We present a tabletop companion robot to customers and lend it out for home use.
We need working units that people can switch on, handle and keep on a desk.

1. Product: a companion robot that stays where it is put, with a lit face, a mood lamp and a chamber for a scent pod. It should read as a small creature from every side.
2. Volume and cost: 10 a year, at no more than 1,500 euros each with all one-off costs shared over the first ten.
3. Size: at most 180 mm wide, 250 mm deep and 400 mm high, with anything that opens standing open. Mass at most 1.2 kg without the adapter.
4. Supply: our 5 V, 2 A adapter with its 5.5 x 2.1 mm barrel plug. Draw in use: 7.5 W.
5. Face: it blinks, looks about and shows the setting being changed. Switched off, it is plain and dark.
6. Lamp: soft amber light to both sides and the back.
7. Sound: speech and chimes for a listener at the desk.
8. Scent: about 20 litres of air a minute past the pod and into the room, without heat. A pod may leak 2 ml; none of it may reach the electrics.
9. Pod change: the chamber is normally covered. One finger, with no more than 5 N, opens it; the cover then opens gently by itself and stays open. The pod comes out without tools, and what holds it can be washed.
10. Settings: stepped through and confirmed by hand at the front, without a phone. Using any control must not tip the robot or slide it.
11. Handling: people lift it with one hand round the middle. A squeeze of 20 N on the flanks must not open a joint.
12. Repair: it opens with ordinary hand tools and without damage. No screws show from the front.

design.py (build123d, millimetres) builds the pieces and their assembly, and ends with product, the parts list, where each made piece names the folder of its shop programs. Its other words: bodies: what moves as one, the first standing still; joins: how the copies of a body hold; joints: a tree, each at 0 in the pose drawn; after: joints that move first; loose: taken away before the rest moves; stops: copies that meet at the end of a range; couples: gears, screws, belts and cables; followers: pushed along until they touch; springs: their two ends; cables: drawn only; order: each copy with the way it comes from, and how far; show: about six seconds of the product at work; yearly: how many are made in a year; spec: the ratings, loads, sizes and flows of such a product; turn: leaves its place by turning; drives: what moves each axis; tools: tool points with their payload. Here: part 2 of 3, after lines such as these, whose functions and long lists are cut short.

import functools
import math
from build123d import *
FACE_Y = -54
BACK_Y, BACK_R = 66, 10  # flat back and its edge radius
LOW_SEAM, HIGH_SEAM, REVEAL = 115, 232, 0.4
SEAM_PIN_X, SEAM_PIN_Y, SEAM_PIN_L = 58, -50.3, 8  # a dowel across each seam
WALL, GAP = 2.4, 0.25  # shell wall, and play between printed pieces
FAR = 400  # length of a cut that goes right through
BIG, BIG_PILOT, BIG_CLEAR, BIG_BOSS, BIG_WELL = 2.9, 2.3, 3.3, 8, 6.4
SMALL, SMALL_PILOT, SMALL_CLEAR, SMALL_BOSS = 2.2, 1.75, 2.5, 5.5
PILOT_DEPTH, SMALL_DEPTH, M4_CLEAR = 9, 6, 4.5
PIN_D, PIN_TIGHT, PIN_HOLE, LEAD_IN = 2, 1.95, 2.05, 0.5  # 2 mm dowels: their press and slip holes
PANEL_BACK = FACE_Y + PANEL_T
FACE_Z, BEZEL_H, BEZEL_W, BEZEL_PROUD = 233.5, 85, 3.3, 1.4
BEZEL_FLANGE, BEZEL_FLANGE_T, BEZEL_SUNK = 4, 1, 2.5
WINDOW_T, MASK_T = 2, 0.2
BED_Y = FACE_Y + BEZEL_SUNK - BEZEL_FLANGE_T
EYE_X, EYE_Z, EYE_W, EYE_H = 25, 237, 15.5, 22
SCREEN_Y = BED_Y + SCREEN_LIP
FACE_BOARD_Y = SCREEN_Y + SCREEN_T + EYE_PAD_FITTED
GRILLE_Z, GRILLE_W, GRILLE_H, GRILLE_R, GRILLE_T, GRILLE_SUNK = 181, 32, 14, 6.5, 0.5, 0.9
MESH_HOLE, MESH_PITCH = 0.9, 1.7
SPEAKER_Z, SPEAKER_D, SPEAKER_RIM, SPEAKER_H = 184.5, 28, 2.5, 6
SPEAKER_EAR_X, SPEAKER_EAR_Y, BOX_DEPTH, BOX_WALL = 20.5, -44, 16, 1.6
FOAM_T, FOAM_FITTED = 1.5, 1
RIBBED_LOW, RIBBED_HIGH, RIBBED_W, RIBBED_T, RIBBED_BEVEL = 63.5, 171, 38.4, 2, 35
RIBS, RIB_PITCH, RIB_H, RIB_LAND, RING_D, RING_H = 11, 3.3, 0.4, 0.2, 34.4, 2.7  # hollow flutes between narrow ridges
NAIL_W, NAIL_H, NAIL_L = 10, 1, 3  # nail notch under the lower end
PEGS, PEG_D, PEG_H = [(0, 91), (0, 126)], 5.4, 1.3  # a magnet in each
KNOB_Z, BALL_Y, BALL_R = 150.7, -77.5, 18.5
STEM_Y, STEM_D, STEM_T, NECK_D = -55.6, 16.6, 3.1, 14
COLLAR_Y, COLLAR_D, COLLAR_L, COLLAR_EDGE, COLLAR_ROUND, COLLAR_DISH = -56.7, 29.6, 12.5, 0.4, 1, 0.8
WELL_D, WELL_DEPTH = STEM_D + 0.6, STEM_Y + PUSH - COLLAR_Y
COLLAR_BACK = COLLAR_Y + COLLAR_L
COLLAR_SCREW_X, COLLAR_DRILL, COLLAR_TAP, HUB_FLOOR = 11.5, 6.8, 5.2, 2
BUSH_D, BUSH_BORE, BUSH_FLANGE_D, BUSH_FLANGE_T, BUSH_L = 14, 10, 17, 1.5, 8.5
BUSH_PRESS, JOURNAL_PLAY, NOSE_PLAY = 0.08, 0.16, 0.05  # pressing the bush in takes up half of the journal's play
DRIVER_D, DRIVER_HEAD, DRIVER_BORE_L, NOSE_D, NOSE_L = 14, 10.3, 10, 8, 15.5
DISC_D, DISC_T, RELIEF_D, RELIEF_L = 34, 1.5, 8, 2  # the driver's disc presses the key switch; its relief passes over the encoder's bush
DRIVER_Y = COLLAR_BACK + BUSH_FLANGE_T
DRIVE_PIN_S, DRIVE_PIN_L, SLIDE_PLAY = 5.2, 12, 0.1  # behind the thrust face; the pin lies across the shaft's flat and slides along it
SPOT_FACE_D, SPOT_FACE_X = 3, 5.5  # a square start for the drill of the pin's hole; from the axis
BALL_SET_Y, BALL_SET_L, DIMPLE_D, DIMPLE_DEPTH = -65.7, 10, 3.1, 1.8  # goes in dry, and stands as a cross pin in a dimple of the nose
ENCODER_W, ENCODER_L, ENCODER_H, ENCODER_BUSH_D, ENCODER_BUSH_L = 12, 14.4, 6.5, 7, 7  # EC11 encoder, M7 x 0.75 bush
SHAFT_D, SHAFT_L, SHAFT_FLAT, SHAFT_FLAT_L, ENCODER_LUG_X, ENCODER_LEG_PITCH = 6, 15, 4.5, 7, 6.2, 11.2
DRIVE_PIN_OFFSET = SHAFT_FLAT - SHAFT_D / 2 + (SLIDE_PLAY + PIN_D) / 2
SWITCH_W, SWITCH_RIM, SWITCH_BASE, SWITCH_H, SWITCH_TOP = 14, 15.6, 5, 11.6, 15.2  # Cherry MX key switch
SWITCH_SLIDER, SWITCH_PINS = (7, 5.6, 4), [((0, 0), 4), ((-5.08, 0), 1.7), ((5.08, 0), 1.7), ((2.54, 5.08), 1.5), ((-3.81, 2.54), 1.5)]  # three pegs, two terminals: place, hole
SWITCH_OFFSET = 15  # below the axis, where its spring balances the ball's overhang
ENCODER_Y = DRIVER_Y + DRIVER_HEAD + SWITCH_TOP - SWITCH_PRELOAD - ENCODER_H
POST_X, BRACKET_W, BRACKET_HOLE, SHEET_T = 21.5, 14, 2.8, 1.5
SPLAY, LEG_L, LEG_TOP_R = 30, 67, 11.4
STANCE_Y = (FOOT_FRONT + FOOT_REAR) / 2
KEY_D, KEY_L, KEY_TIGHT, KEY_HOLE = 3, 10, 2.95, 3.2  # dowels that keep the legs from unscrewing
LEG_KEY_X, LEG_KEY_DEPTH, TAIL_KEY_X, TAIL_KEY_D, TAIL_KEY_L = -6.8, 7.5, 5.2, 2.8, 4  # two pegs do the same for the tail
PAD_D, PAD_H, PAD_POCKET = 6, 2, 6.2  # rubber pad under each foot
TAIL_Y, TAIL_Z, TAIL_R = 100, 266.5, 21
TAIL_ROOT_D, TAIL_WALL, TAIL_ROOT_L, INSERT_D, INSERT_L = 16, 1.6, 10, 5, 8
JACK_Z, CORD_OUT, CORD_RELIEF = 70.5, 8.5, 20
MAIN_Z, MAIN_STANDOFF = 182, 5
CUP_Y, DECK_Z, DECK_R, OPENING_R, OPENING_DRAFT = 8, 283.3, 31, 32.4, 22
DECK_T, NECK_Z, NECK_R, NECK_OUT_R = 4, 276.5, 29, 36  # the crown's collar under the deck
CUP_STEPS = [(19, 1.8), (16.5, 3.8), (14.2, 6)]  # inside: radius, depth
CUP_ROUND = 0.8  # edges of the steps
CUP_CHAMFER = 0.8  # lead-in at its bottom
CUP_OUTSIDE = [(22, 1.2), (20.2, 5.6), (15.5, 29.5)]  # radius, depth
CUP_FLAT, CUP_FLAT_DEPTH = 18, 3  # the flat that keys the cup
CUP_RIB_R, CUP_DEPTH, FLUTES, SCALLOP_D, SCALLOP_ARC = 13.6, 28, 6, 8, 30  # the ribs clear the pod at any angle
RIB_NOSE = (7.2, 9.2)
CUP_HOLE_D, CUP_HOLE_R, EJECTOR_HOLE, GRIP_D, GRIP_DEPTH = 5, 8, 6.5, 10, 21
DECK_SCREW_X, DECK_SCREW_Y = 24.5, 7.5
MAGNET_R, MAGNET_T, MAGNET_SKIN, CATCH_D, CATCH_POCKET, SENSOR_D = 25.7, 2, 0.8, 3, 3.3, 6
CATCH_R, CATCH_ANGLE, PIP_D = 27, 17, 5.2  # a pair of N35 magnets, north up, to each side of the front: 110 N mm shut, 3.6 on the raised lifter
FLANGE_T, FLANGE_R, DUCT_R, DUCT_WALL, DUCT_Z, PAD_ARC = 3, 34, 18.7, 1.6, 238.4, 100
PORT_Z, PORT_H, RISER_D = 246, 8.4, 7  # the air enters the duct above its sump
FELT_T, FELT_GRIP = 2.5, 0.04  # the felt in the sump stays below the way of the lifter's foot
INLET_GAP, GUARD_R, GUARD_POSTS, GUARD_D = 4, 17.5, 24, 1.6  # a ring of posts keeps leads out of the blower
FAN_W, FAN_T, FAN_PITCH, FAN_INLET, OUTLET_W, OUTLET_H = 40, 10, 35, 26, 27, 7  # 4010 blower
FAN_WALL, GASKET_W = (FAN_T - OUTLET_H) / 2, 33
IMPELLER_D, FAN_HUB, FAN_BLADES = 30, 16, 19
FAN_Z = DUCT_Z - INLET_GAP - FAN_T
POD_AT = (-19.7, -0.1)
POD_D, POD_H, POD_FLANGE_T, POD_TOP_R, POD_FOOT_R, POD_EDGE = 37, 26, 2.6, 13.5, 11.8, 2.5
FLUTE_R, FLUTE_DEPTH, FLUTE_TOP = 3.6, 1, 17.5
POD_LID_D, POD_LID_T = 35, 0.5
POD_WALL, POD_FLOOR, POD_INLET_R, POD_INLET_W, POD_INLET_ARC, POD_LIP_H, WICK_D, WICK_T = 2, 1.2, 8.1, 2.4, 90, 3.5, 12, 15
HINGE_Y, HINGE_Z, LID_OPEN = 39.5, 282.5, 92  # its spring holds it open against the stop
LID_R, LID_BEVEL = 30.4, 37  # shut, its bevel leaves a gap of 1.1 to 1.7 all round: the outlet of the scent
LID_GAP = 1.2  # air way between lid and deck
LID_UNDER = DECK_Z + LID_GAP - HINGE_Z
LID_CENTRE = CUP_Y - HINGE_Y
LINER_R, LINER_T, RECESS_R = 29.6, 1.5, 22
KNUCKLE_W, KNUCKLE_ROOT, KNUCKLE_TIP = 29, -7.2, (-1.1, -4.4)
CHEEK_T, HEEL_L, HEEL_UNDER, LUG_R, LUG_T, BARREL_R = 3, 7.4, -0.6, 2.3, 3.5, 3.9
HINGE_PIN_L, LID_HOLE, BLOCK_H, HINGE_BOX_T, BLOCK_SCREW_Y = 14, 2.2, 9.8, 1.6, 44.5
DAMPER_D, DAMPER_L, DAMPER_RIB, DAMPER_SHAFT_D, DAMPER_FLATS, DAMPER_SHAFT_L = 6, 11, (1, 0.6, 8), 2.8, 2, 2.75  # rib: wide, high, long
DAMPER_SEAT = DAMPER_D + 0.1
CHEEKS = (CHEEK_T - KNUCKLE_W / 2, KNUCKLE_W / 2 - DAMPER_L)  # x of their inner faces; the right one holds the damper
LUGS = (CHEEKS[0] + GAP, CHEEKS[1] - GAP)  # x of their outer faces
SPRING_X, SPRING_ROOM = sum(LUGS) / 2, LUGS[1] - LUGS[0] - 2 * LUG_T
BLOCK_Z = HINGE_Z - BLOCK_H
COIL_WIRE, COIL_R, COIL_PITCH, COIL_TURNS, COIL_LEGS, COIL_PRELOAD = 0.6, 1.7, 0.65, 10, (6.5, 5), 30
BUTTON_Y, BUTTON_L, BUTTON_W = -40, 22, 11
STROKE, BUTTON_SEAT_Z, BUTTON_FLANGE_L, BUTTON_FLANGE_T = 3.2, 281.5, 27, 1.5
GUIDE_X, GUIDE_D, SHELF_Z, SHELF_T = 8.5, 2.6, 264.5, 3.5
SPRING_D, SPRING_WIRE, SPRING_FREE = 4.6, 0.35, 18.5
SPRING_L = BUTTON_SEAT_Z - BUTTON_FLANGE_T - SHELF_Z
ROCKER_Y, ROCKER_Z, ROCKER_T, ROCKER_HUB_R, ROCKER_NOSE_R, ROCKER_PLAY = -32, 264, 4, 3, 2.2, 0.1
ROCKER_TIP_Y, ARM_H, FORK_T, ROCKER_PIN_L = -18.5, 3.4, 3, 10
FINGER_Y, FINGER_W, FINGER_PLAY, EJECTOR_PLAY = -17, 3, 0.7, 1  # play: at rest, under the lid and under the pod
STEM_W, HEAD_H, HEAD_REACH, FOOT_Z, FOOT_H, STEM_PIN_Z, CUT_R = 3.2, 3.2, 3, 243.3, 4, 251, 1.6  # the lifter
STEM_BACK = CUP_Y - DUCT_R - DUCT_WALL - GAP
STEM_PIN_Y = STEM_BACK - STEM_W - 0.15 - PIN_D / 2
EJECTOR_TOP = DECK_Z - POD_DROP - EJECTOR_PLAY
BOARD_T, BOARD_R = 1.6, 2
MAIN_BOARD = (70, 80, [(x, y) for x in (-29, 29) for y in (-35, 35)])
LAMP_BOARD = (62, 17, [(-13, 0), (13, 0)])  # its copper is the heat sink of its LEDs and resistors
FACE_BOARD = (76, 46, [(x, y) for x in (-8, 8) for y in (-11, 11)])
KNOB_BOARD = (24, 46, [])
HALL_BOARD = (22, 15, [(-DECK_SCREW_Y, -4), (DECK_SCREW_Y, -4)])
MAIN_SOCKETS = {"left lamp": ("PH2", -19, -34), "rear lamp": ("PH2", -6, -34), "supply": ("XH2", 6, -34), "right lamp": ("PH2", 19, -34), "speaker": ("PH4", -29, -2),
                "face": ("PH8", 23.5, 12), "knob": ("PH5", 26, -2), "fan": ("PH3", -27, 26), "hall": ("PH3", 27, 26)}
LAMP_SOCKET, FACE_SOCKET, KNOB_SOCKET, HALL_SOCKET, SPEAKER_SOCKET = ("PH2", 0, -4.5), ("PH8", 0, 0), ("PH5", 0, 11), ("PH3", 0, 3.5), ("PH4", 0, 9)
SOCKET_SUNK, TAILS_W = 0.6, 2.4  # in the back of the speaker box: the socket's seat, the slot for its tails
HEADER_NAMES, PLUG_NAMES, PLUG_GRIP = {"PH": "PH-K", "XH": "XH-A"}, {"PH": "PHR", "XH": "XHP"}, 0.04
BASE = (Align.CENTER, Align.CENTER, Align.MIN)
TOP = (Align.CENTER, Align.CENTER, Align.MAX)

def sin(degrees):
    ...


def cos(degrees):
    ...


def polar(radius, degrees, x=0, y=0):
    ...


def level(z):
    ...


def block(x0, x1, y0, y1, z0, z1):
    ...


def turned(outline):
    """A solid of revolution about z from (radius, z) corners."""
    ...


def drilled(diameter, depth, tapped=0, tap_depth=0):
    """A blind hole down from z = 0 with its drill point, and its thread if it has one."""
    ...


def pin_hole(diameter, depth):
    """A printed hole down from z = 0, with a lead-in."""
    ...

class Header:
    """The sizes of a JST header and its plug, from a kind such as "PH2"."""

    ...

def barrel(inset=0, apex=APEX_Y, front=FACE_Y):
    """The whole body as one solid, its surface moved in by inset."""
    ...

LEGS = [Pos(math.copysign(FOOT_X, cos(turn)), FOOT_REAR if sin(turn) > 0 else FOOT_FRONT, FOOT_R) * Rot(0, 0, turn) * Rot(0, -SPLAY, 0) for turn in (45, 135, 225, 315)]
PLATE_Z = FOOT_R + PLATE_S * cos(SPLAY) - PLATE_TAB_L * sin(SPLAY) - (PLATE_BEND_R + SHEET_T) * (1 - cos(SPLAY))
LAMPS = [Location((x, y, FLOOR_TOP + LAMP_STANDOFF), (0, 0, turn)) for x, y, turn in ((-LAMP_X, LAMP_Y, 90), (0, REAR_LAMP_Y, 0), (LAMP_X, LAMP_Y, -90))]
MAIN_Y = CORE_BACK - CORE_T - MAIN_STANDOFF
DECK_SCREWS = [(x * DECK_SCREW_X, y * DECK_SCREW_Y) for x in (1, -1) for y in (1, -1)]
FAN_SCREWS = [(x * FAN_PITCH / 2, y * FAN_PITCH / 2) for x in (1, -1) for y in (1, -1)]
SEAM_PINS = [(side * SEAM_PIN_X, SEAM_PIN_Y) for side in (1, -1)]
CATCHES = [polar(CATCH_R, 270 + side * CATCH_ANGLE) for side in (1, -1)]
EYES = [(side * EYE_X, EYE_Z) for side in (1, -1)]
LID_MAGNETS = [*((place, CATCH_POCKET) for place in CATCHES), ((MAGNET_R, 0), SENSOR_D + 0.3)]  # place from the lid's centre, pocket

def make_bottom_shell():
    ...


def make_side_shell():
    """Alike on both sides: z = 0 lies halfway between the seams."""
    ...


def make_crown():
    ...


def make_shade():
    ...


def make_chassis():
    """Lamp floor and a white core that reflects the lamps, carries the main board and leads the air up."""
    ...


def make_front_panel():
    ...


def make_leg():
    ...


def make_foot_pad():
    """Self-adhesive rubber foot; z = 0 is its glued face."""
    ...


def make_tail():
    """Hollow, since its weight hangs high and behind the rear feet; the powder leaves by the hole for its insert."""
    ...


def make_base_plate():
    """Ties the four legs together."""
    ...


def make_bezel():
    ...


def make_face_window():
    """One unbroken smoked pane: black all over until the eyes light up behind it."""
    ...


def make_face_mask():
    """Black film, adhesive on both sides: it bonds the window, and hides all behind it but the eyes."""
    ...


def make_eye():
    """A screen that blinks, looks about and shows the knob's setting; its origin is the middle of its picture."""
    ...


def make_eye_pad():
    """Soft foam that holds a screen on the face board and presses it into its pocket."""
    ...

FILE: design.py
def mesh_holes():
    """Staggered rows of holes whose centres keep 1 mm from the grille's edge."""
    rows = [((i + j % 2 / 2) * MESH_PITCH, j * MESH_PITCH * sin(60)) for j in range(-4, 5) for i in range(-10, 10)]
    from_core = lambda x, y: math.hypot(max(abs(x) - GRILLE_W / 2 + GRILLE_R, 0), max(abs(y) - GRILLE_H / 2 + GRILLE_R, 0))
    return [hole for hole in rows if from_core(*hole) < GRILLE_R - 1]


def make_grille():
    with BuildPart() as grille:
        with BuildSketch():
            RectangleRounded(GRILLE_W, GRILLE_H, GRILLE_R)
            with Locations(mesh_holes()):
                Circle(MESH_HOLE / 2, mode=Mode.SUBTRACT)
        extrude(amount=GRILLE_T)
    return grille.part


def make_speaker_gasket():
    with BuildPart() as gasket:
        Cylinder(SPEAKER_D / 2, FOAM_T, align=BASE)
        Cylinder(SPEAKER_D / 2 - 2.5, FOAM_T, align=BASE, mode=Mode.SUBTRACT)
    return gasket.part


def make_speaker():
    r = SPEAKER_D / 2
    with BuildPart() as speaker:
        add(turned([(0, -1.2), (4, -1.8), (r - 2.5, -0.6), (r - 2.5, 0), (r, 0), (r, -SPEAKER_RIM), (r - 2.5, -SPEAKER_RIM), (7.5, -3.8), (7.5, -SPEAKER_H), (0, -SPEAKER_H)]))
        with Locations((0, 9, -SPEAKER_RIM)):
            Box(8, 3, 2, align=TOP)  # solder pads
    return speaker.part


def make_speaker_box():
    """Closed back chamber; z = 0 is the speaker's front."""
    r, ear = SPEAKER_D / 2 + GAP, PANEL_BACK + FOAM_FITTED - SPEAKER_EAR_Y
    with BuildPart() as box:
        Cylinder(r + BOX_WALL, BOX_DEPTH, align=TOP)
        with BuildSketch(level(ear)):
            SlotCenterToCenter(2 * SPEAKER_EAR_X, 7)
            with GridLocations(2 * SPEAKER_EAR_X, 0, 2, 1):
                Circle(SMALL_CLEAR / 2, mode=Mode.SUBTRACT)
        extrude(amount=-BOX_WALL)
        Cylinder(r, SPEAKER_RIM, align=TOP, mode=Mode.SUBTRACT)
        Cylinder(r - 1.8, BOX_DEPTH - BOX_WALL, align=TOP, mode=Mode.SUBTRACT)
        # Seat of the socket, which is bonded in and seals the way of its two wires
        kind, x, y = SPEAKER_SOCKET
        header = Header(kind)
        with Locations((x, y, -BOX_DEPTH)):
            Box(header.length + GAP, header.width + GAP, SOCKET_SUNK, align=BASE, mode=Mode.SUBTRACT)
        with BuildSketch(level(-BOX_DEPTH)):
            with Locations((x, y)):
                SlotCenterToCenter(header.span, TAILS_W)
        extrude(amount=BOX_WALL, mode=Mode.SUBTRACT)
    return box.part


# ---------------------------------------------------------------- knob; z points to the front

def make_ribbed_panel():
    """Its origin lies on the knob's axis."""
    low, high = RIBBED_LOW - KNOB_Z, RIBBED_HIGH - KNOB_Z
    rib_r = ((RIB_PITCH - RIB_LAND) ** 2 / 4 + RIB_H**2) / (2 * RIB_H)
    with BuildPart() as panel:
        with BuildSketch():
            with Locations((0, (low + high) / 2)):
                SlotOverall(high - low, RIBBED_W, rotation=90)
        extrude(amount=RIBBED_T, taper=RIBBED_BEVEL)
        with BuildSketch(Plane.XZ):
            with Locations((0, RIBBED_T - RIB_H + rib_r)), GridLocations(RIB_PITCH, 0, RIBS, 1):
                Circle(rib_r)
        extrude(amount=-low + 1, both=True, mode=Mode.SUBTRACT)
        add(block(-NAIL_W / 2, NAIL_W / 2, low, low + NAIL_L, 0, NAIL_H), mode=Mode.SUBTRACT)
        Cone(RING_D / 2 + 0.6, RING_D / 2 - 1, RING_H, align=BASE)
        Cylinder(COLLAR_D / 2 + 0.2, RING_H, align=BASE, mode=Mode.SUBTRACT)
        with Locations([(x, z - KNOB_Z) for x, z in PEGS]):
            Cone(PEG_D / 2 - 0.2, PEG_D / 2, PEG_H, align=TOP)
            with Locations((0, 0, -PEG_H)):
                Cylinder(CATCH_POCKET / 2, MAGNET_T, align=BASE, mode=Mode.SUBTRACT)
    return panel.part


def make_collar():
    """Dished, with a well in which the ball's stem runs and lands; z = 0 is its back."""
    with BuildPart() as collar:
        Cylinder(COLLAR_D / 2, COLLAR_L, align=BASE)
        fillet(collar.edges().sort_by(Axis.Z)[-1], COLLAR_ROUND)
        Cylinder(BUSH_D / 2, COLLAR_L, align=BASE, mode=Mode.SUBTRACT)
        chamfer(collar.edges().filter_by(GeomType.CIRCLE).group_by(Axis.Z)[0], COLLAR_EDGE)
        with Locations((0, 0, COLLAR_L)):
            Cone(WELL_D / 2, COLLAR_D / 2 - COLLAR_ROUND, COLLAR_DISH, align=TOP, mode=Mode.SUBTRACT)
            Cylinder(WELL_D / 2, WELL_DEPTH, align=TOP, mode=Mode.SUBTRACT)
        with GridLocations(2 * COLLAR_SCREW_X, 0, 2, 1):
            add(drilled(2.05, COLLAR_DRILL, 2.5, COLLAR_TAP), rotation=(180, 0, 0), mode=Mode.SUBTRACT)
    return collar.part


def make_bush():
    """z = 0 is the flange's seat on the collar."""
    with BuildPart() as bush:
        Cylinder((BUSH_D + BUSH_PRESS) / 2, BUSH_L, align=BASE)
        chamfer(bush.edges().sort_by(Axis.Z)[-1], 0.5)
        Cylinder(BUSH_FLANGE_D / 2, BUSH_FLANGE_T, align=TOP)
        Cylinder(BUSH_BORE / 2, FAR, mode=Mode.SUBTRACT)
    return bush.part


def make_driver():
    """Turns the encoder and slides on its shaft, greased, as is the disc's back; z = 0 is the head's thrust face."""
    shoulder = DRIVER_Y - STEM_Y
    with BuildPart() as driver:
        Cylinder(DRIVER_D / 2, DRIVER_HEAD, align=TOP)
        Cylinder((BUSH_BORE - JOURNAL_PLAY) / 2, shoulder, align=BASE)
        chamfer(driver.edges().sort_by(Axis.Z)[-1], 0.3)
        Cylinder((NOSE_D - NOSE_PLAY) / 2, shoulder + NOSE_L, align=BASE)
        chamfer(driver.edges().sort_by(Axis.Z)[-1], 0.8)
        with Locations((0, 0, -DRIVER_HEAD)):
            Cylinder(DISC_D / 2, DISC_T, align=BASE)
            add(drilled(RELIEF_D, RELIEF_L), rotation=(180, 0, 0), mode=Mode.SUBTRACT)
            add(drilled(SHAFT_D + SLIDE_PLAY, DRIVER_BORE_L), rotation=(180, 0, 0), mode=Mode.SUBTRACT)  # EC11's 6 mm shaft
        with Locations((0, -DRIVE_PIN_OFFSET, -DRIVE_PIN_S)):
            Cylinder(PIN_HOLE / 2, DRIVER_D, rotation=(0, 90, 0), mode=Mode.SUBTRACT)
            with Locations((SPOT_FACE_X, 0, 0)):
                Cylinder(SPOT_FACE_D / 2, DRIVER_D / 2, rotation=(0, 90, 0), align=BASE, mode=Mode.SUBTRACT)
        with Locations(Location((0, (NOSE_PLAY - NOSE_D) / 2, DRIVER_Y - BALL_SET_Y), (90, 0, 0))):
            add(drilled(DIMPLE_D, DIMPLE_DEPTH), mode=Mode.SUBTRACT)
    return driver.part


def make_ball():
    """z = 0 is the end of its stem."""
    centre = STEM_Y - BALL_Y
    with BuildPart() as ball:
        with Locations((0, 0, centre)):
            Sphere(BALL_R)
        Cylinder(NECK_D / 2, centre, align=BASE)
        Cylinder(STEM_D / 2, STEM_T, align=BASE)
        add(drilled(NOSE_D, NOSE_L + 1), rotation=(180, 0, 0), mode=Mode.SUBTRACT)
        with Locations((0, 0, STEM_Y - BALL_SET_Y)):
            Cylinder(1.5, BALL_R, rotation=(90, 0, 0), align=BASE, mode=Mode.SUBTRACT)  # M3
    return ball.part


def make_encoder_bracket():
    with BuildPart() as bracket:
        with BuildSketch():
            RectangleRounded(2 * POST_X + 9, BRACKET_W, 3)
            Circle(ENCODER_BUSH_D / 2 + 0.1, mode=Mode.SUBTRACT)
            with Locations((ENCODER_LUG_X, 0)):
                Circle(1.05, mode=Mode.SUBTRACT)
            with GridLocations(2 * POST_X, 0, 2, 1):
                Circle(BRACKET_HOLE / 2, mode=Mode.SUBTRACT)  # wide, so that the encoder lines up with the bush
        extrude(amount=SHEET_T)
    return bracket.part


def make_encoder():
    """z = 0 is its mounting face."""
    with BuildPart() as encoder:
        Box(ENCODER_L, ENCODER_W, ENCODER_H, align=TOP)
        Cylinder(ENCODER_BUSH_D / 2, ENCODER_BUSH_L, align=BASE)
        with Locations((ENCODER_LUG_X, 0)):
            Cylinder(0.9, 1.2, align=BASE)  # locating lug
        with Locations((0, 0, -ENCODER_H)), GridLocations(0, ENCODER_LEG_PITCH, 1, 2):
            Box(2, 0.5, 3, align=TOP)  # solder legs
        with Locations((0, 0, -3)):
            Cylinder(SHAFT_D / 2 + 0.03, SHAFT_L, align=BASE, mode=Mode.SUBTRACT)
    return encoder.part


def make_encoder_shaft():
    with BuildPart() as shaft:
        with Locations((0, 0, -3)):
            Cylinder(SHAFT_D / 2, SHAFT_L + 3, align=BASE)
        add(block(-SHAFT_D, SHAFT_D, -SHAFT_D, SHAFT_D / 2 - SHAFT_FLAT, SHAFT_L - SHAFT_FLAT_L, SHAFT_L), mode=Mode.SUBTRACT)
    return shaft.part


def make_encoder_nut():
    with BuildPart() as nut:
        with BuildSketch():
            RegularPolygon(5, 6, major_radius=False)
            Circle(ENCODER_BUSH_D / 2, mode=Mode.SUBTRACT)
        extrude(amount=2)
    return nut.part


def make_key_switch():
    """z = 0 is its seat on the board."""
    with BuildPart() as case:
        Box(SWITCH_W, SWITCH_W, SWITCH_BASE, align=BASE)
        with Locations((0, 0, SWITCH_BASE)):
            Box(SWITCH_RIM, SWITCH_RIM, 1, align=BASE)
        with BuildSketch(level(SWITCH_BASE)):
            Rectangle(SWITCH_W, SWITCH_W)
        extrude(amount=SWITCH_H - SWITCH_BASE, taper=15)
        with Locations((0, 0, SWITCH_H)):
            Box(SWITCH_SLIDER[0] + 0.1, SWITCH_SLIDER[1] + 0.1, 2 * SWITCH_SLIDER[2], align=TOP, mode=Mode.SUBTRACT)
        for place, hole in SWITCH_PINS:
            with Locations(place):
                Cylinder(hole / 2 - 0.05, 3, align=TOP)
    return case.part


def make_key_stem():
    """z = 0 is the top of its cross."""
    with BuildPart() as stem:
        for turn in (0, 90):
            Box(4, 1.2, SWITCH_TOP - SWITCH_H, rotation=(0, 0, turn), align=TOP)
        with Locations((0, 0, SWITCH_H - SWITCH_TOP)):
            Box(*SWITCH_SLIDER, align=TOP)
    return stem.part


# ---------------------------------------------------------------- lid; its origin lies on the hinge axis

def make_lid():
    top, (left, right) = 12, CHEEKS
    with BuildPart() as lid:
        with Locations((0, LID_CENTRE, LID_UNDER)):
            Cone(LID_R, LID_R + top * sin(LID_BEVEL) / cos(LID_BEVEL), top, align=BASE)
        with BuildSketch(Plane.YZ):
            Polygon((KNUCKLE_ROOT, LID_UNDER), KNUCKLE_TIP, (1.8, -3), (3, HEEL_UNDER), (HEEL_L, HEEL_UNDER), (HEEL_L, top), (KNUCKLE_ROOT, top), align=None)
            Circle(BARREL_R)
        extrude(amount=KNUCKLE_W / 2, both=True)
        add(Pos(0, -HINGE_Y, -HINGE_Z) * barrel(), mode=Mode.INTERSECT)
        # Room between the cheeks for the lugs and the spring, and a slot for the spring's leg
        with BuildSketch(Plane.YZ.offset(left)):
            Circle(LUG_R + 0.4)
            Polygon((0, 0), polar(15, -96), (15, -15), (15, 15), polar(15, LID_OPEN + 6), align=None)
        extrude(amount=right - left, mode=Mode.SUBTRACT)
        leg = COIL_R + COIL_WIRE / 2
        add(block(SPRING_X - SPRING_ROOM / 2, SPRING_X + SPRING_ROOM / 2, -COIL_LEGS[1] - 0.4, 0, leg - 1.2, leg), mode=Mode.SUBTRACT)
        # The pin's hole in the left cheek; the damper's seat and keyway in the right one
        with Locations(Plane.YZ.offset(-KNUCKLE_W / 2)):
            add(pin_hole(LID_HOLE, CHEEK_T), rotation=(180, 0, 0), mode=Mode.SUBTRACT)
        with BuildSketch(Plane.YZ.offset(KNUCKLE_W / 2)):
            Circle(DAMPER_SEAT / 2)
        extrude(amount=-DAMPER_L, mode=Mode.SUBTRACT)
        extrude(Plane.YZ.offset(KNUCKLE_W / 2) * damper_rib(0.1), -DAMPER_RIB[2], mode=Mode.SUBTRACT)
        # Bed of the liner, and pockets for the magnets under it
        with BuildSketch(level(LID_UNDER)):
            with Locations((0, LID_CENTRE)):
                add(liner_outline(0.1))
        extrude(amount=LINER_T, mode=Mode.SUBTRACT)
        for place, pocket in LID_MAGNETS:
            with Locations((0, LID_CENTRE, LID_UNDER + MAGNET_SKIN)), Locations(place):
                Cylinder(pocket / 2, MAGNET_T + 0.1, align=BASE, mode=Mode.SUBTRACT)
    return lid.part


def damper_rib(grow):
    """The key on the damper's case; it points into the thick of the knuckle."""
    wide, high, _ = DAMPER_RIB
    with BuildSketch() as rib:
        Rectangle(DAMPER_D / 2 + high + grow, wide + 2 * grow, rotation=160, align=(Align.MIN, Align.CENTER))
    return rib.sketch


def damper_shaft_outline(grow):
    with BuildSketch() as outline:
        Circle(DAMPER_SHAFT_D / 2 + grow)
        Rectangle(DAMPER_FLATS + 2 * grow, DAMPER_D, mode=Mode.INTERSECT)
    return outline.sketch


def make_damper():
    """Case of the oil damper; z = 0 is the end from which its shaft comes."""
    with BuildPart() as case:
        Cylinder(DAMPER_D / 2, DAMPER_L, align=BASE)
        chamfer(case.edges().sort_by(Axis.Z)[0], 0.3)
        extrude(level(DAMPER_L) * damper_rib(0), -DAMPER_RIB[2])
        Cylinder(DAMPER_D / 2 - 1, DAMPER_L - 1, align=BASE, mode=Mode.SUBTRACT)
    return case.part


def make_damper_shaft():
    with BuildPart() as shaft:
        extrude(damper_shaft_outline(0), -DAMPER_SHAFT_L)
        chamfer(shaft.edges().group_by(Axis.Z)[0], 0.3)
        Cylinder(DAMPER_D / 2 - 1.03, DAMPER_L - 1.05, align=BASE)
    return shaft.part


def liner_outline(grow):
    with BuildSketch() as outline:
        Circle(LINER_R + grow)
        with Locations((0, KNUCKLE_ROOT - LID_CENTRE - 0.2 + grow)):
            Rectangle(FAR, FAR, align=(Align.CENTER, Align.MIN), mode=Mode.SUBTRACT)
    return outline.sketch


def make_liner():
    """The lid's inner skin: it hides the magnets and rims the recess over the pod."""
    with BuildPart() as liner:
        extrude(liner_outline(0), LINER_T)
        Cone(RECESS_R, RECESS_R - 0.8, LINER_T, align=BASE, mode=Mode.SUBTRACT)
        for place, pocket in LID_MAGNETS:
            with Locations((*place, MAGNET_SKIN)):
                Cylinder(pocket / 2, MAGNET_T, align=BASE, mode=Mode.SUBTRACT)
    return liner.part


def coil_legs():
    """Root and tip of the fixed leg and of the lid's leg, about z, as they stand with the lid open."""
    sweep = 90 - LID_OPEN
    half = COIL_PITCH * (COIL_TURNS + sweep / 360) / 2
    first, last = Vector(COIL_R, 0, -half), Vector(*polar(COIL_R, sweep), half)
    return (first, first - Vector(0, COIL_LEGS[0])), (last, last + Vector(polar(COIL_LEGS[1], sweep + 90)))


def make_lid_spring():
    """Torsion spring that opens the lid, 23.5 N mm when shut and 6 when open; its coil is drawn as a ring."""
    with BuildPart() as spring:
        height = 2 * coil_legs()[1][0].Z + COIL_WIRE + 0.04
        Cylinder(COIL_R + COIL_WIRE / 2 + 0.02, height)
        Cylinder(COIL_R - COIL_WIRE / 2 - 0.02, height, mode=Mode.SUBTRACT)
        for root, tip in coil_legs():
            with BuildSketch(Plane(root, z_dir=tip - root)):
                Circle(COIL_WIRE / 2)
            extrude(amount=(tip - root).length)
    return spring.part

# ---------------------------------------------------------------- pod chamber; x = y = 0 is the cup's axis

def make_deck():
    """z = 0 is its top."""
    under, half, (left, right) = NECK_Z - DECK_Z, KNUCKLE_W / 2 + GAP, LUGS
    hinge = Plane((0, -LID_CENTRE, HINGE_Z - DECK_Z), (0, 1, 0), (1, 0, 0))
    (rim_r, rim_t), (seat_r, seat_t), (body_r, _) = CUP_OUTSIDE
    with BuildPart() as deck:
        add(turned([(rim_r + GAP, 0), (DECK_R, 0), (DECK_R, -DECK_T), (NECK_R - GAP, -DECK_T), (NECK_R - GAP, under + 0.5), (NECK_R - GAP - 0.5, under),
                    (body_r + GAP, under), (body_r + GAP, -seat_t - GAP), (seat_r + GAP, -seat_t - GAP), (seat_r + GAP, -rim_t), (rim_r + GAP, -rim_t)]))
        add(block(-rim_r, -CUP_FLAT - GAP, -10, 10, under, -CUP_FLAT_DEPTH - GAP))  # key for the cup's flat
        # Hinge block: a well for the knuckle, stops for its heels, and two lugs
        with BuildSketch(hinge):
            Polygon((-9, -BLOCK_H), (HEEL_L + 0.8, -BLOCK_H), (HEEL_L + 0.8, 0), (-9, 0), align=None)
        extrude(amount=half, both=True)
        with BuildSketch(hinge):
            Polygon((KNUCKLE_ROOT + 0.4, -5), (0, -5), (0, 2), (KNUCKLE_ROOT + 0.4, 2), align=None)
        extrude(amount=half + 0.1, both=True, mode=Mode.SUBTRACT)
        for lug, end in ((left, -half), (right, half)):
            with BuildSketch(hinge.offset(lug)):
                with Locations(Location((0, 0), -LID_OPEN)), Locations((0, HEEL_UNDER)):
                    Rectangle(40, 20, align=(Align.CENTER, Align.MIN))
                with Locations((0, -HEEL_L - 0.6)):
                    Rectangle(60, 20, align=(Align.CENTER, Align.MIN), mode=Mode.INTERSECT)
            extrude(amount=end - lug, mode=Mode.SUBTRACT)
        with Locations(hinge.offset(SPRING_X)):
            Cylinder(LUG_R, right - left)
            # Between the lugs a cradle and a socket for its leg keep the spring on the axis until the pin is in
            Cylinder(COIL_R + COIL_WIRE / 2 + 0.1, SPRING_ROOM, mode=Mode.SUBTRACT)
            Box(2 * LUG_R, LUG_R, SPRING_ROOM, align=(Align.CENTER, Align.MIN, Align.CENTER), mode=Mode.SUBTRACT)
            Box(LUG_R, 2 * LUG_R, SPRING_ROOM, align=(Align.MAX, Align.CENTER, Align.CENTER), mode=Mode.SUBTRACT)
            with Locations((COIL_R + COIL_WIRE / 2, 0, coil_legs()[0][0].Z)):
                Box(1.1, COIL_LEGS[0] + 0.2, 1.2, align=(Align.MAX, Align.MAX, Align.CENTER), mode=Mode.SUBTRACT)
        with Locations(hinge.offset(left)):
            add(pin_hole(PIN_TIGHT, LUG_T), rotation=(180, 0, 0), mode=Mode.SUBTRACT)
        extrude(hinge.offset(right) * damper_shaft_outline(0.1), GAP - DAMPER_SHAFT_L - 0.2, mode=Mode.SUBTRACT)
        with Locations((0, BLOCK_SCREW_Y - CUP_Y, BLOCK_Z - DECK_Z)):
            Cylinder(SMALL_PILOT / 2, SMALL_DEPTH, align=BASE, mode=Mode.SUBTRACT)
        # Two pips on which the shut lid rests, with a magnet of the catch flush in each
        with Locations(CATCHES):
            Cylinder(PIP_D / 2, LID_GAP, align=BASE)
        with Locations(level(LID_GAP)), Locations(CATCHES):
            Cylinder(CATCH_POCKET / 2, MAGNET_T, align=TOP, mode=Mode.SUBTRACT)
        # Guide of the lifter's finger, close enough to keep the scent out of the body; screw holes
        with Locations((0, FINGER_Y - CUP_Y, under)):
            Box(ROCKER_T + 2 * GAP, FINGER_W + 2 * GAP, -under, align=BASE, mode=Mode.SUBTRACT)
        with BuildSketch(level(under)):
            with Locations((0, FINGER_Y - CUP_Y)):
                Rectangle(ROCKER_T + 2 * (GAP + LEAD_IN), FINGER_W + 2 * (GAP + LEAD_IN))
        extrude(amount=2 * LEAD_IN, taper=30, mode=Mode.SUBTRACT)
        with Locations(level(under)), Locations(DECK_SCREWS):
            Cylinder(SMALL_PILOT / 2, -under - 1.2, align=BASE, mode=Mode.SUBTRACT)
    return deck.part


def make_cup():
    """Hangs loose by its rim, and lifts out for washing; z = 0 is its rim."""
    inside, depth = [], 0
    for radius, floor in CUP_STEPS:
        inside += [(radius, -depth), (radius, -floor)]
        depth = floor
    bore = CUP_STEPS[-1][0]
    inside[-1:] = [(bore, -RIB_NOSE[0]), (CUP_RIB_R, -RIB_NOSE[1]), (CUP_RIB_R, -CUP_DEPTH)]
    outside, depth = [], 0
    for radius, floor in CUP_OUTSIDE:
        outside += [(radius, -depth), (radius, -floor)]
        depth = floor
    with BuildPart() as cup:
        with BuildSketch(Plane.XZ) as section:
            with BuildLine():
                Polyline([*inside, (EJECTOR_HOLE / 2, -CUP_DEPTH), (EJECTOR_HOLE / 2, -depth), *reversed(outside)], close=True)
            make_face()
            fillet([section.vertices().sort_by_distance(lip)[0] for lip in inside[2:5:2]], CUP_ROUND)
        revolve(axis=Axis.Z)
        chamfer(cup.edges().filter_by(GeomType.CIRCLE).group_by(Axis.Z)[0].sort_by(SortBy.RADIUS)[-1], CUP_CHAMFER)
        add(block(-FAR, -CUP_FLAT, -FAR, FAR, -depth, -CUP_FLAT_DEPTH), mode=Mode.SUBTRACT)
        # Six scallops leave the ribs that guide the pod
        with BuildSketch(level(-CUP_DEPTH)):
            for k in range(FLUTES):
                with BuildLine(mode=Mode.PRIVATE):
                    way = CenterArc((0, 0), bore - SCALLOP_D / 2, (k + 0.5) * 360 / FLUTES - SCALLOP_ARC / 2, SCALLOP_ARC)
                SlotArc(way, SCALLOP_D)
        extrude(amount=CUP_DEPTH - RIB_NOSE[0], mode=Mode.SUBTRACT)
        with PolarLocations(CUP_HOLE_R, FLUTES):
            Cylinder(CUP_HOLE_D / 2, depth, align=TOP, mode=Mode.SUBTRACT)
        # Two windows into which a fingertip hooks
        with Locations((0, 0, -GRIP_DEPTH)):
            Cylinder(GRIP_D / 2, FAR, rotation=(90, 0, 0), mode=Mode.SUBTRACT)
    return cup.part


def make_duct():
    """Leads the air from blower to cup, catches drips, clamps the deck, and carries rocker and lifter; z as in the body."""
    under, outer, mouth = NECK_Z - FLANGE_T, DUCT_R + DUCT_WALL, FAN_W / 2 + FOAM_FITTED
    pivot, button, stem = ROCKER_Y - CUP_Y, BUTTON_Y - CUP_Y, STEM_PIN_Y - CUP_Y
    riser, fork = mouth + DUCT_WALL, ROCKER_T / 2 + GAP
    with BuildPart() as duct:
        with BuildSketch(level(DUCT_Z)):
            RectangleRounded(2 * mouth, 2 * mouth, 3.5)
        extrude(amount=DUCT_WALL)
        with Locations((0, 0, DUCT_Z)):
            Cylinder(outer, under - DUCT_Z, align=BASE)
            # The blower hangs under the sump, its inlet upward behind the guard's posts
            with PolarLocations(GUARD_R, GUARD_POSTS):
                Cylinder(GUARD_D / 2, INLET_GAP - GAP, align=TOP)
            with Locations(FAN_SCREWS):
                Cylinder(SMALL_BOSS / 2, 2 * INLET_GAP)
        with Locations((0, 0, under)):
            Cylinder(FLANGE_R, FLANGE_T - FOAM_FITTED, align=BASE)
            Cylinder(NECK_R - 0.5, FLANGE_T, align=BASE)
        # Riser from the blower's outlet, and its port into the bore
        add(block(-GASKET_W / 2, GASKET_W / 2, mouth, riser + RISER_D + DUCT_WALL, FAN_Z, FAN_Z + FAN_T))
        add(block(-OUTLET_W / 2 - DUCT_WALL, OUTLET_W / 2 + DUCT_WALL, mouth, riser + RISER_D + DUCT_WALL, FAN_Z, PORT_Z + PORT_H + DUCT_WALL))
        add(block(-OUTLET_W / 2 - DUCT_WALL, OUTLET_W / 2 + DUCT_WALL, 0, mouth, DUCT_Z, PORT_Z + PORT_H + DUCT_WALL))
        for y, z0, z1 in ((mouth, FAN_Z + FAN_WALL, FAN_Z + FAN_T - FAN_WALL), (riser, FAN_Z + FAN_WALL, PORT_Z), (0, PORT_Z, PORT_Z + PORT_H)):
            add(block(-OUTLET_W / 2, OUTLET_W / 2, y, riser + RISER_D, z0, z1), mode=Mode.SUBTRACT)
        with Locations(level(FAN_Z + FAN_T)), Locations(FAN_SCREWS):
            Cylinder(SMALL_PILOT / 2, SMALL_DEPTH + 1, align=BASE, mode=Mode.SUBTRACT)
        # Flange: notch that clocks it on the hinge block and clears the hinge box, screw holes, window for the Hall switch
        for half, y in ((KNUCKLE_W / 2 + 0.5, -LID_CENTRE - 9 - GAP), (KNUCKLE_W / 2 + 3.5, -LID_CENTRE - 3.5)):
            add(block(-half, half, y, FLANGE_R, under, NECK_Z), mode=Mode.SUBTRACT)
        with Locations((0, 0, under - BOARD_T)):
            with Locations([place for place in DECK_SCREWS if place[0] < 0]):
                Cylinder(SMALL_BOSS / 2, BOARD_T, align=BASE)
            with Locations(DECK_SCREWS):
                Cylinder(SMALL_CLEAR / 2, FLANGE_T + BOARD_T, align=BASE, mode=Mode.SUBTRACT)
        add(block(outer + 1.5, FLANGE_R, -4.5, 4.5, under, NECK_Z), mode=Mode.SUBTRACT)
        # Fork for rocker and lifter, and a shelf that guides and stops the button
        with BuildSketch(Plane.YZ):
            Polygon((button - 5, SHELF_Z - SHELF_T), (stem - 3, STEM_PIN_Z), (stem - 3, FOOT_Z), (-DUCT_R, FOOT_Z), (-DUCT_R, under), (-FLANGE_R, under),
                    (pivot - 3.5, ROCKER_Z + 4), (pivot - 3.5, SHELF_Z - SHELF_T), align=None)
        extrude(amount=fork + FORK_T, both=True)
        add(block(-BUTTON_FLANGE_L / 2, BUTTON_FLANGE_L / 2, button - 5, pivot - 3, SHELF_Z - SHELF_T, SHELF_Z))
        add(block(-fork, fork, button - ROCKER_NOSE_R - 1, -outer, FOOT_Z, NECK_Z), mode=Mode.SUBTRACT)
        add(block(-fork, fork, -outer, 0, FOOT_Z - 2 * GAP, EJECTOR_TOP + 2 * GAP), mode=Mode.SUBTRACT)  # way of the lifter's foot; its stem covers it
        with Locations((0, 0, DUCT_Z + DUCT_WALL)):
            Cylinder(DUCT_R, NECK_Z - DUCT_Z, align=BASE, mode=Mode.SUBTRACT)
        with Locations((fork + FORK_T, pivot, ROCKER_Z), (fork + FORK_T, stem, STEM_PIN_Z)):
            add(pin_hole(PIN_HOLE, 2 * (fork + FORK_T)), rotation=(0, 90, 0), mode=Mode.SUBTRACT)
        with Locations((0, button, SHELF_Z)):
            with GridLocations(BUTTON_FLANGE_L - 2.2, 0, 2, 1):
                Box(2.2, 6, SPRING_L - STROKE, align=BASE)
            with GridLocations(2 * GUIDE_X, 0, 2, 1):
                add(pin_hole(GUIDE_D + 2 * GAP, SHELF_T), mode=Mode.SUBTRACT)
    return duct.part


def make_deck_pad():
    """Foam between the duct's flange and the crown: it draws the deck down on its ledge."""
    with BuildPart() as pad:
        with BuildSketch():
            with BuildLine(mode=Mode.PRIVATE):
                way = CenterArc((0, 0), (NECK_R + FLANGE_R) / 2, -PAD_ARC / 2, PAD_ARC)
            SlotArc(way, FLANGE_R - NECK_R - 2 * GAP)
        extrude(amount=FOAM_T)
    return pad.part


def make_duct_felt():
    """Soaks up what a pod leaks; z = 0 lies on the duct's floor."""
    with BuildPart() as felt:
        Cylinder(DUCT_R + FELT_GRIP / 2, FELT_T, align=BASE)
    return felt.part


def make_button():
    """z = 0 is the top of its flange."""
    with BuildPart() as button:
        with BuildSketch():
            SlotOverall(BUTTON_L, BUTTON_W)
        extrude(amount=10)
        add(Pos(0, -BUTTON_Y, -BUTTON_SEAT_Z) * barrel(), mode=Mode.INTERSECT)
        with BuildSketch():
            SlotOverall(BUTTON_FLANGE_L, BUTTON_W)
        extrude(amount=-BUTTON_FLANGE_T)
        Cylinder(ROCKER_T / 2 - GAP, BUTTON_SEAT_Z - ROCKER_Z - ROCKER_NOSE_R, align=TOP)
        with GridLocations(2 * GUIDE_X, 0, 2, 1):
            Cylinder(GUIDE_D / 2, BUTTON_SEAT_Z - SHELF_Z + SHELF_T + 1, align=TOP)
            with Locations((0, 0, -BUTTON_FLANGE_T)):
                Cone(GUIDE_D / 2, SPRING_D / 2 - SPRING_WIRE, 2, align=TOP)  # seats the spring's end coil
        chamfer(button.edges().group_by(Axis.Z)[0], 0.7)
    return button.part


def make_button_spring():
    with BuildPart() as spring:
        Cylinder(SPRING_D / 2, SPRING_L, align=BASE)
        Cylinder(SPRING_D / 2 - SPRING_WIRE, SPRING_L, align=BASE, mode=Mode.SUBTRACT)
    return spring.part


def rocker_outline():
    """About the pivot; x runs to the back, y up."""
    nose, tip = BUTTON_Y - ROCKER_Y, ROCKER_TIP_Y - ROCKER_Y
    with BuildSketch() as outline:
        with Locations((nose, 0)):
            Rectangle(tip - nose, ARM_H, align=(Align.MIN, Align.CENTER))
        Circle(ROCKER_HUB_R)
        with Locations((nose, 0), (tip, 0)):
            Circle(ROCKER_NOSE_R)
        fillet(outline.vertices().filter_by(lambda v: abs(v.Y) > 1), CUT_R)
    return outline.sketch


def make_rocker():
    """Turns the button's stroke into the lifter's rise."""
    with BuildPart() as rocker:
        extrude(rocker_outline(), ROCKER_T, dir=(0, 0, -1))
        Cylinder((PIN_D + ROCKER_PLAY) / 2, ROCKER_T, align=TOP, mode=Mode.SUBTRACT)
    return rocker.part


def lifter_outline():
    """From the cup's axis and the underside of the foot; x runs to the back, y up."""
    back, finger, half = STEM_BACK - CUP_Y, FINGER_Y - CUP_Y, FINGER_W / 2
    front, head = back - STEM_W, ROCKER_TIP_Y - HEAD_REACH - CUP_Y
    roof, top, tip = (z - FOOT_Z for z in (ROCKER_Z + ROCKER_NOSE_R, DECK_Z + LID_GAP - FINGER_PLAY, EJECTOR_TOP))
    hollows = [(-half, FOOT_H), (back, FOOT_H), (finger + half, roof + HEAD_H), (finger - half, roof + HEAD_H), (front, roof)]
    ends = [(half, tip), (-half, tip), (finger + half, top), (finger - half, top)]
    with BuildSketch() as outline:
        Polygon((front, 0), (half, 0), *ends[:2], *hollows[:2], (back, roof + HEAD_H), hollows[2], *ends[2:], hollows[3], (head, roof + HEAD_H), (head, roof), hollows[4], align=None)
        for corners, radius in ((hollows, CUT_R), (ends, 1)):
            fillet([outline.vertices().sort_by_distance(corner)[0] for corner in corners], radius)
    return outline.sketch


def make_lifter():
    """Its finger lifts the lid off the magnets; its foot raises the pod 4.4, so that the flange can be pinched."""
    with BuildPart() as lifter:
        extrude(lifter_outline(), ROCKER_T, dir=(0, 0, -1))
    return lifter.part


def make_fan_gasket():
    """Foam frame between the blower's outlet and the riser."""
    with BuildPart() as gasket:
        with BuildSketch():
            RectangleRounded(GASKET_W, FAN_T, 1)
            RectangleRounded(OUTLET_W, OUTLET_H, 1, mode=Mode.SUBTRACT)
        extrude(amount=FOAM_T)
    return gasket.part


def make_fan_frame():
    """z = 0 is its closed side, which carries the motor; it draws in from above and blows toward +y."""
    with BuildPart() as frame:
        with BuildSketch():
            RectangleRounded(FAN_W, FAN_W, 2.5)
            with Locations(FAN_SCREWS):
                Circle(SMALL_CLEAR / 2, mode=Mode.SUBTRACT)
        extrude(amount=FAN_T)
        with BuildSketch(level(FAN_WALL)):
            with Locations((1.5, 0)):
                Circle(IMPELLER_D / 2 + 2.3)
            Rectangle(OUTLET_W, FAN_W, align=(Align.CENTER, Align.MIN))
        extrude(amount=OUTLET_H, mode=Mode.SUBTRACT)
        with Locations((0, 0, FAN_WALL)):
            Cylinder(FAN_INLET / 2, FAN_T, align=BASE, mode=Mode.SUBTRACT)
            Cylinder(FAN_HUB / 2 - 1.5, 4.5, align=BASE)  # stator round the sleeve bearing
            Cylinder(1.03, FAN_T, align=BASE, mode=Mode.SUBTRACT)
    return frame.part


def make_fan_rotor():
    low, high = FAN_WALL + 0.5, OUTLET_H - 1
    with BuildPart() as rotor:
        with Locations((0, 0, low)):
            Cylinder(IMPELLER_D / 2, 0.7, align=BASE)
            Cylinder(FAN_HUB / 2, high, align=BASE)
            with PolarLocations(IMPELLER_D / 2 - 2.4, FAN_BLADES):
                Box(4.4, 0.6, high, rotation=(0, 0, 25), align=BASE)
            Cylinder(FAN_HUB / 2 - 1, high - 1.2, align=BASE, mode=Mode.SUBTRACT)
        with Locations((0, 0, FAN_WALL + 0.05)):
            Cylinder(1, high, align=BASE)
    return rotor.part


# ---------------------------------------------------------------- pod; z = 0 is its foot

def make_pod():
    neck = POD_H - POD_FLANGE_T
    lean = math.degrees(math.atan2(POD_TOP_R - POD_FOOT_R, neck))
    with BuildPart() as flute:
        with Locations(Location((POD_FOOT_R + FLUTE_R - FLUTE_DEPTH, 0, 0), (0, lean, 0))):
            add(turned([(0, -2), (FLUTE_R, -2), (FLUTE_R, FLUTE_TOP + FLUTE_R), (0, FLUTE_TOP + FLUTE_R)]))
        fillet(flute.edges().filter_by(GeomType.CIRCLE).sort_by(Axis.Z)[-1], FLUTE_R - 0.2)
    with BuildPart() as pod:
        Cone(POD_FOOT_R, POD_TOP_R, neck, align=BASE)
        fillet(pod.edges().sort_by(Axis.Z)[0], POD_EDGE)
        with Locations((0, 0, neck)):
            Cylinder(POD_D / 2, POD_FLANGE_T, align=BASE)
        fillet(pod.edges().filter_by(GeomType.CIRCLE).group_by(SortBy.RADIUS)[-1], 0.6)
        with PolarLocations(0, FLUTES, 30):
            add(flute.part, mode=Mode.SUBTRACT)
        with Locations((0, 0, POD_FLOOR)):
            Cone(POD_FOOT_R - POD_WALL, POD_TOP_R - POD_WALL, POD_H - POD_FLOOR, align=BASE, mode=Mode.SUBTRACT)
        with Locations((0, 0, POD_H)):
            Cylinder(POD_LID_D / 2 + 0.1, POD_LID_T, align=TOP, mode=Mode.SUBTRACT)
        # A dish holds the wick and its drips, and takes the lifter's push; three air inlets lie round it
        Cylinder(POD_INLET_R - POD_INLET_W / 2, POD_LIP_H, align=BASE)
        with Locations((0, 0, POD_FLOOR)):
            Cylinder(WICK_D / 2 + 0.1, POD_LIP_H, align=BASE, mode=Mode.SUBTRACT)
        with BuildSketch():
            for start in (0, 120, 240):
                with BuildLine(mode=Mode.PRIVATE):
                    way = CenterArc((0, 0), POD_INLET_R, start, POD_INLET_ARC)
                SlotArc(way, POD_INLET_W)
        extrude(amount=POD_FLOOR, mode=Mode.SUBTRACT)
    return pod.part


def make_wick():
    """Felt plug that holds the scent; the air sweeps round it, unheated."""
    with BuildPart() as wick:
        Cylinder(WICK_D / 2, WICK_T, align=BASE)
    return wick.part


def make_pod_top():
    """Open spunbond scrim, which lets the air out; a pod is stored in a sealed foil pouch."""
    with BuildPart() as top:
        Cylinder(POD_LID_D / 2, POD_LID_T, align=BASE)
    return top.part


# ---------------------------------------------------------------- boards

def bare_board(length, width, holes):
    with BuildPart() as board:
        with BuildSketch():
            RectangleRounded(length, width, BOARD_R)
            for hole in holes:
                with Locations(hole):
                    Circle(SMALL_CLEAR / 2, mode=Mode.SUBTRACT)
        extrude(amount=BOARD_T)
    return board.part


def make_main_board():
    return bare_board(*MAIN_BOARD)


def make_lamp_board():
    return bare_board(*LAMP_BOARD)


def make_face_board():
    return bare_board(*FACE_BOARD)


def make_knob_board():
    with BuildPart() as board:
        add(bare_board(*KNOB_BOARD))
        with BuildSketch():
            with GridLocations(0, ENCODER_LEG_PITCH, 1, 2):
                SlotOverall(2.8, 1.5)
            for place, hole in SWITCH_PINS:
                with Locations((0, -SWITCH_OFFSET)), Locations(place):
                    Circle(hole / 2)
        extrude(amount=BOARD_T, mode=Mode.SUBTRACT)
    return board.part


def make_hall_board():
    return bare_board(*HALL_BOARD)


# ---------------------------------------------------------------- standard parts

def make_socket(kind):
    """JST top-entry header, without its solder tails."""
    header = Header(kind)
    with BuildPart() as socket:
        Box(header.length, header.width, header.height, align=BASE)
        with Locations((0, 0, header.height)):
            Box(header.length - 1, header.width - 1, header.height - 1.5, align=TOP, mode=Mode.SUBTRACT)
            Box(1.2, header.width, 3.5, align=(Align.CENTER, Align.MIN, Align.MAX), mode=Mode.SUBTRACT)  # keyway
    return socket.part


def make_plug(kind):
    """JST housing, as it sits in its header."""
    header = Header(kind)
    with BuildPart() as plug:
        with Locations((0, 0, header.height)):
            Box(header.length - 1, header.width - 1 + PLUG_GRIP, header.height - 1.5, align=TOP)
            Box(1, header.width / 2, 3.3, align=(Align.CENTER, Align.MIN, Align.MAX))  # key
            Box(header.length - 0.1, header.width, header.mated - header.height, align=BASE)
    return plug.part


def make_pan_screw(d, length, head_d, head_h, point):
    """Pan head with a cross recess; point is the length of its tapered tip."""
    with BuildPart() as screw:
        Cylinder(head_d / 2, head_h, align=BASE)
        fillet(screw.edges().sort_by(Axis.Z)[-1], 0.42 * head_h)
        add(turned([(0, 0), (d / 2, 0), (d / 2, point - length), (d / 2 - point / 2, -length), (0, -length)]))
        with Locations((0, 0, head_h)):
            Box(0.55 * head_d, 0.2 * d, 0.55 * head_h, align=TOP, mode=Mode.SUBTRACT)
            Box(0.2 * d, 0.55 * head_d, 0.55 * head_h, align=TOP, mode=Mode.SUBTRACT)
    return screw.part


def make_tapping_screw(d, length):
    return make_pan_screw(d, length, 1.9 * d, 0.83 * d, 0.8 * d)


def make_cap_screw(length):
    """ISO 4762 M4."""
    with BuildPart() as screw:
        add(turned([(0, 4), (3.15, 4), (3.5, 3.6), (3.5, 0), (2, 0), (2, 0.5 - length), (1.55, -length), (0, -length)]))
        with BuildSketch(level(4)):
            RegularPolygon(1.5, 6, major_radius=False)
        extrude(amount=-2.2, mode=Mode.SUBTRACT)
    return screw.part


def make_set_screw(length):
    """ISO 4026 M3."""
    with BuildPart() as screw:
        add(turned([(0, 0), (1.5, 0), (1.5, 0.4 - length), (1.15, -length), (0, -length)]))
        with BuildSketch():
            RegularPolygon(0.75, 6, major_radius=False)
        extrude(amount=-1.6, mode=Mode.SUBTRACT)
    return screw.part


def make_washer():
    """ISO 7089 M4."""
    return turned([(2.15, 0), (4.5, 0), (4.5, 0.8), (2.15, 0.8)])


def make_insert():
    """Brass heat-set insert, M4."""
    return turned([(2, 0), (INSERT_D / 2, 0), (INSERT_D / 2, -INSERT_L), (2, -INSERT_L)])


def make_rod(d, length):
    """A dowel pin or a disc magnet."""
    with BuildPart() as rod:
        Cylinder(d / 2, length, align=BASE)
        chamfer(rod.edges().filter_by(GeomType.CIRCLE), 0.15)
    return rod.part


def make_jack():
    """5.5 x 2.1 panel socket with an M8 x 1 thread."""
    return turned([(2.8, 2), (5, 2), (5, 0), (4, 0), (4, -8), (3.25, -8), (3.25, -13), (0, -13), (0, -8), (2.8, -8)])


def make_jack_nut():
    with BuildPart() as nut:
        with BuildSketch():
            RegularPolygon(6.5, 6, major_radius=False)
            Circle(4, mode=Mode.SUBTRACT)
        extrude(amount=4)
    return nut.part


def make_cord_plug():
    """5.5 x 2.1 angled barrel plug, as it sits in the jack."""
    with BuildPart() as plug:
        add(turned([(0, -7.5), (2.75, -7.5), (2.75, 2), (4.5, 2), (4.5, 13), (3.5, 14), (0, 14)]))
        with Locations((0, 0, CORD_OUT)):
            Cone(4, 2.4, CORD_RELIEF, rotation=(-90, 0, 0), align=BASE)
    return plug.part


# ---------------------------------------------------------------- places

def facing_front(x, y, z):
    return Location((x, y, z), (90, 0, 0))


def facing_back(x, y, z):
    return Location((x, y, z), (-90, 0, 0))


def socket_place(board, socket, on_back=False):
    kind, x, y = socket
    return board * (Location((x, y, 0), (0, 180, 0)) if on_back else Pos(x, y, BOARD_T))


FLIP = Rot(180, 0, 0)
CUP = Pos(0, CUP_Y, DECK_Z)
HINGE = Plane((0, HINGE_Y, HINGE_Z), (0, 1, 0), (1, 0, 0)).location
PIVOT = Plane((0, ROCKER_Y, ROCKER_Z), (0, 1, 0), (1, 0, 0)).location
LID = Location((0, HINGE_Y, HINGE_Z), (-LID_OPEN, 0, 0))
LIFTER = Plane((0, CUP_Y, FOOT_Z), (0, 1, 0), (1, 0, 0)).location
SPRING = HINGE * Pos(0, 0, SPRING_X)
LINER = LID * Pos(0, LID_CENTRE, LID_UNDER)
POD = Pos(*POD_AT, DECK_Z)
FAN = Pos(0, CUP_Y, FAN_Z)
SPEAKER = facing_front(0, PANEL_BACK + FOAM_FITTED, SPEAKER_Z)
ENCODER = facing_front(0, ENCODER_Y, KNOB_Z)
JACK = facing_back(0, BACK_Y, JACK_Z)
MAIN = facing_front(0, MAIN_Y, MAIN_Z)
FACE = facing_front(0, FACE_BOARD_Y + BOARD_T, EYE_Z)
KNOB = ENCODER * Pos(0, 0, -ENCODER_H - BOARD_T)
SWITCH = KNOB * Pos(0, -SWITCH_OFFSET, BOARD_T)
HALL = Location((DECK_SCREW_X - HALL_BOARD[2][0][1], CUP_Y, NECK_Z - FLANGE_T - BOARD_T), (0, 0, -90))
SOCKETS = {  # name: kind, place, the board that carries it
    **{name: (socket[0], socket_place(MAIN, socket), "Main board-1") for name, socket in MAIN_SOCKETS.items()},
    **{f"{name} lamp board": (LAMP_SOCKET[0], socket_place(place, LAMP_SOCKET), f"Lamp board-{k}") for k, (name, place) in enumerate(zip(("left", "rear", "right"), LAMPS), 1)},
    "face board": (FACE_SOCKET[0], socket_place(FACE, FACE_SOCKET, True), "Face board-1"),
    "speaker box": (SPEAKER_SOCKET[0], socket_place(SPEAKER * Pos(0, 0, SOCKET_SUNK - BOX_DEPTH), SPEAKER_SOCKET, True), "Speaker box-1"),
    "knob board": (KNOB_SOCKET[0], socket_place(KNOB, KNOB_SOCKET, True), "Knob board-1"),
    "hall board": (HALL_SOCKET[0], socket_place(HALL, HALL_SOCKET, True), "Hall board-1")}

KINDS = sorted({kind for kind, place, board in SOCKETS.values()})


def socket_places(wanted):
    return [place for kind, place, board in SOCKETS.values() if kind == wanted]


if __name__ == "__main__":
    side_shell, leg, eye, eye_pad = make_side_shell(), make_leg(), make_eye(), make_eye_pad()
    lamp_board, button_spring = make_lamp_board(), make_button_spring()
    shell_screw, floor_screw = (make_tapping_screw(BIG, length) for length in (9.5, 13))
    board_screw, deck_screw, fan_screw = (make_tapping_screw(SMALL, length) for length in (6.5, 9.5, 16))
    collar_screw, cap_screw = make_pan_screw(2.5, 6, 5, 2.1, 0.4), make_cap_screw(16)
    magnet, deck_pad, foot_pad = make_rod(CATCH_D, MAGNET_T), make_deck_pad(), make_foot_pad()
    rocker_pin, seam_pin, key_pin = make_rod(PIN_D, ROCKER_PIN_L), make_rod(PIN_D, SEAM_PIN_L), make_rod(KEY_D, KEY_L)
    sockets, plugs = ({kind: make(kind) for kind in KINDS} for make in (make_socket, make_plug))
    sides, seams_mid = (1, -1), (LOW_SEAM + HIGH_SEAM) / 2
    assembly = Compound(children=[
        Location() * make_bottom_shell(),  # Bottom shell-1
        *[Location((0, 0, seams_mid), (0, turn, 0)) * side_shell for turn in (0, 180)],  # Side shell
        *[Pos(x, y, z - SEAM_PIN_L / 2) * seam_pin for x, y in SEAM_PINS for z in (LOW_SEAM, HIGH_SEAM)],  # Seam pin
        Location() * make_crown(),  # Crown-1
        Location() * make_shade(),  # Shade-1
        Location() * make_chassis(),  # Chassis-1
        Location() * make_front_panel(),  # Front panel-1
        *[place * leg for place in LEGS],  # Leg
        *[Pos(place.position.X, place.position.Y, PAD_H) * foot_pad for place in LEGS],  # Foot pad
        *[place * Pos(LEG_KEY_X, 0, LEG_L - LEG_KEY_DEPTH) * key_pin for place in LEGS],  # Key pin
        Pos(0, STANCE_Y, PLATE_Z) * make_base_plate(),  # Base plate-1
        facing_back(0, BACK_Y, TAIL_Z) * make_tail(),  # Tail-1
        facing_front(0, BACK_Y, TAIL_Z) * make_insert(),  # Tail insert-1
        facing_front(0, FACE_Y + BEZEL_SUNK, FACE_Z) * make_bezel(),  # Bezel-1
        facing_front(0, BED_Y, FACE_Z) * make_face_mask(),  # Face mask-1
        facing_front(0, BED_Y - MASK_T, FACE_Z) * make_face_window(),  # Face window-1
        *[facing_front(x, SCREEN_Y, z) * eye for x, z in EYES],  # Eye
        *[facing_front(x, FACE_BOARD_Y, z) * eye_pad for x, z in EYES],  # Eye pad
        facing_front(0, FACE_Y + GRILLE_SUNK, GRILLE_Z) * make_grille(),  # Grille-1
        SPEAKER * make_speaker_gasket(),  # Speaker gasket-1
        SPEAKER * make_speaker(),  # Speaker-1
        SPEAKER * make_speaker_box(),  # Speaker box-1
        facing_front(0, FACE_Y, KNOB_Z) * make_ribbed_panel(),  # Ribbed panel-1
        facing_front(0, COLLAR_BACK, KNOB_Z) * make_collar(),  # Collar-1
        facing_front(0, COLLAR_BACK, KNOB_Z) * make_bush(),  # Bush-1
        facing_front(0, DRIVER_Y, KNOB_Z) * make_driver(),  # Driver-1

        facing_front(0, STEM_Y, KNOB_Z) * make_ball(),  # Ball-1
        Location((-DRIVE_PIN_L / 2, DRIVER_Y + DRIVE_PIN_S, KNOB_Z - DRIVE_PIN_OFFSET), (0, 90, 0)) * make_rod(PIN_D, DRIVE_PIN_L),  # Drive pin-1
        Pos(0, BALL_SET_Y, KNOB_Z - (NOSE_D - NOSE_PLAY) / 2 + DIMPLE_DEPTH + 0.24 - BALL_SET_L) * FLIP * make_set_screw(BALL_SET_L),  # Long set screw-1
        ENCODER * make_encoder_bracket(),  # Encoder bracket-1
        ENCODER * make_encoder(),  # Encoder-1
        ENCODER * make_encoder_shaft(),  # Encoder shaft-1
        ENCODER * Pos(0, 0, SHEET_T) * make_encoder_nut(),  # Encoder nut-1
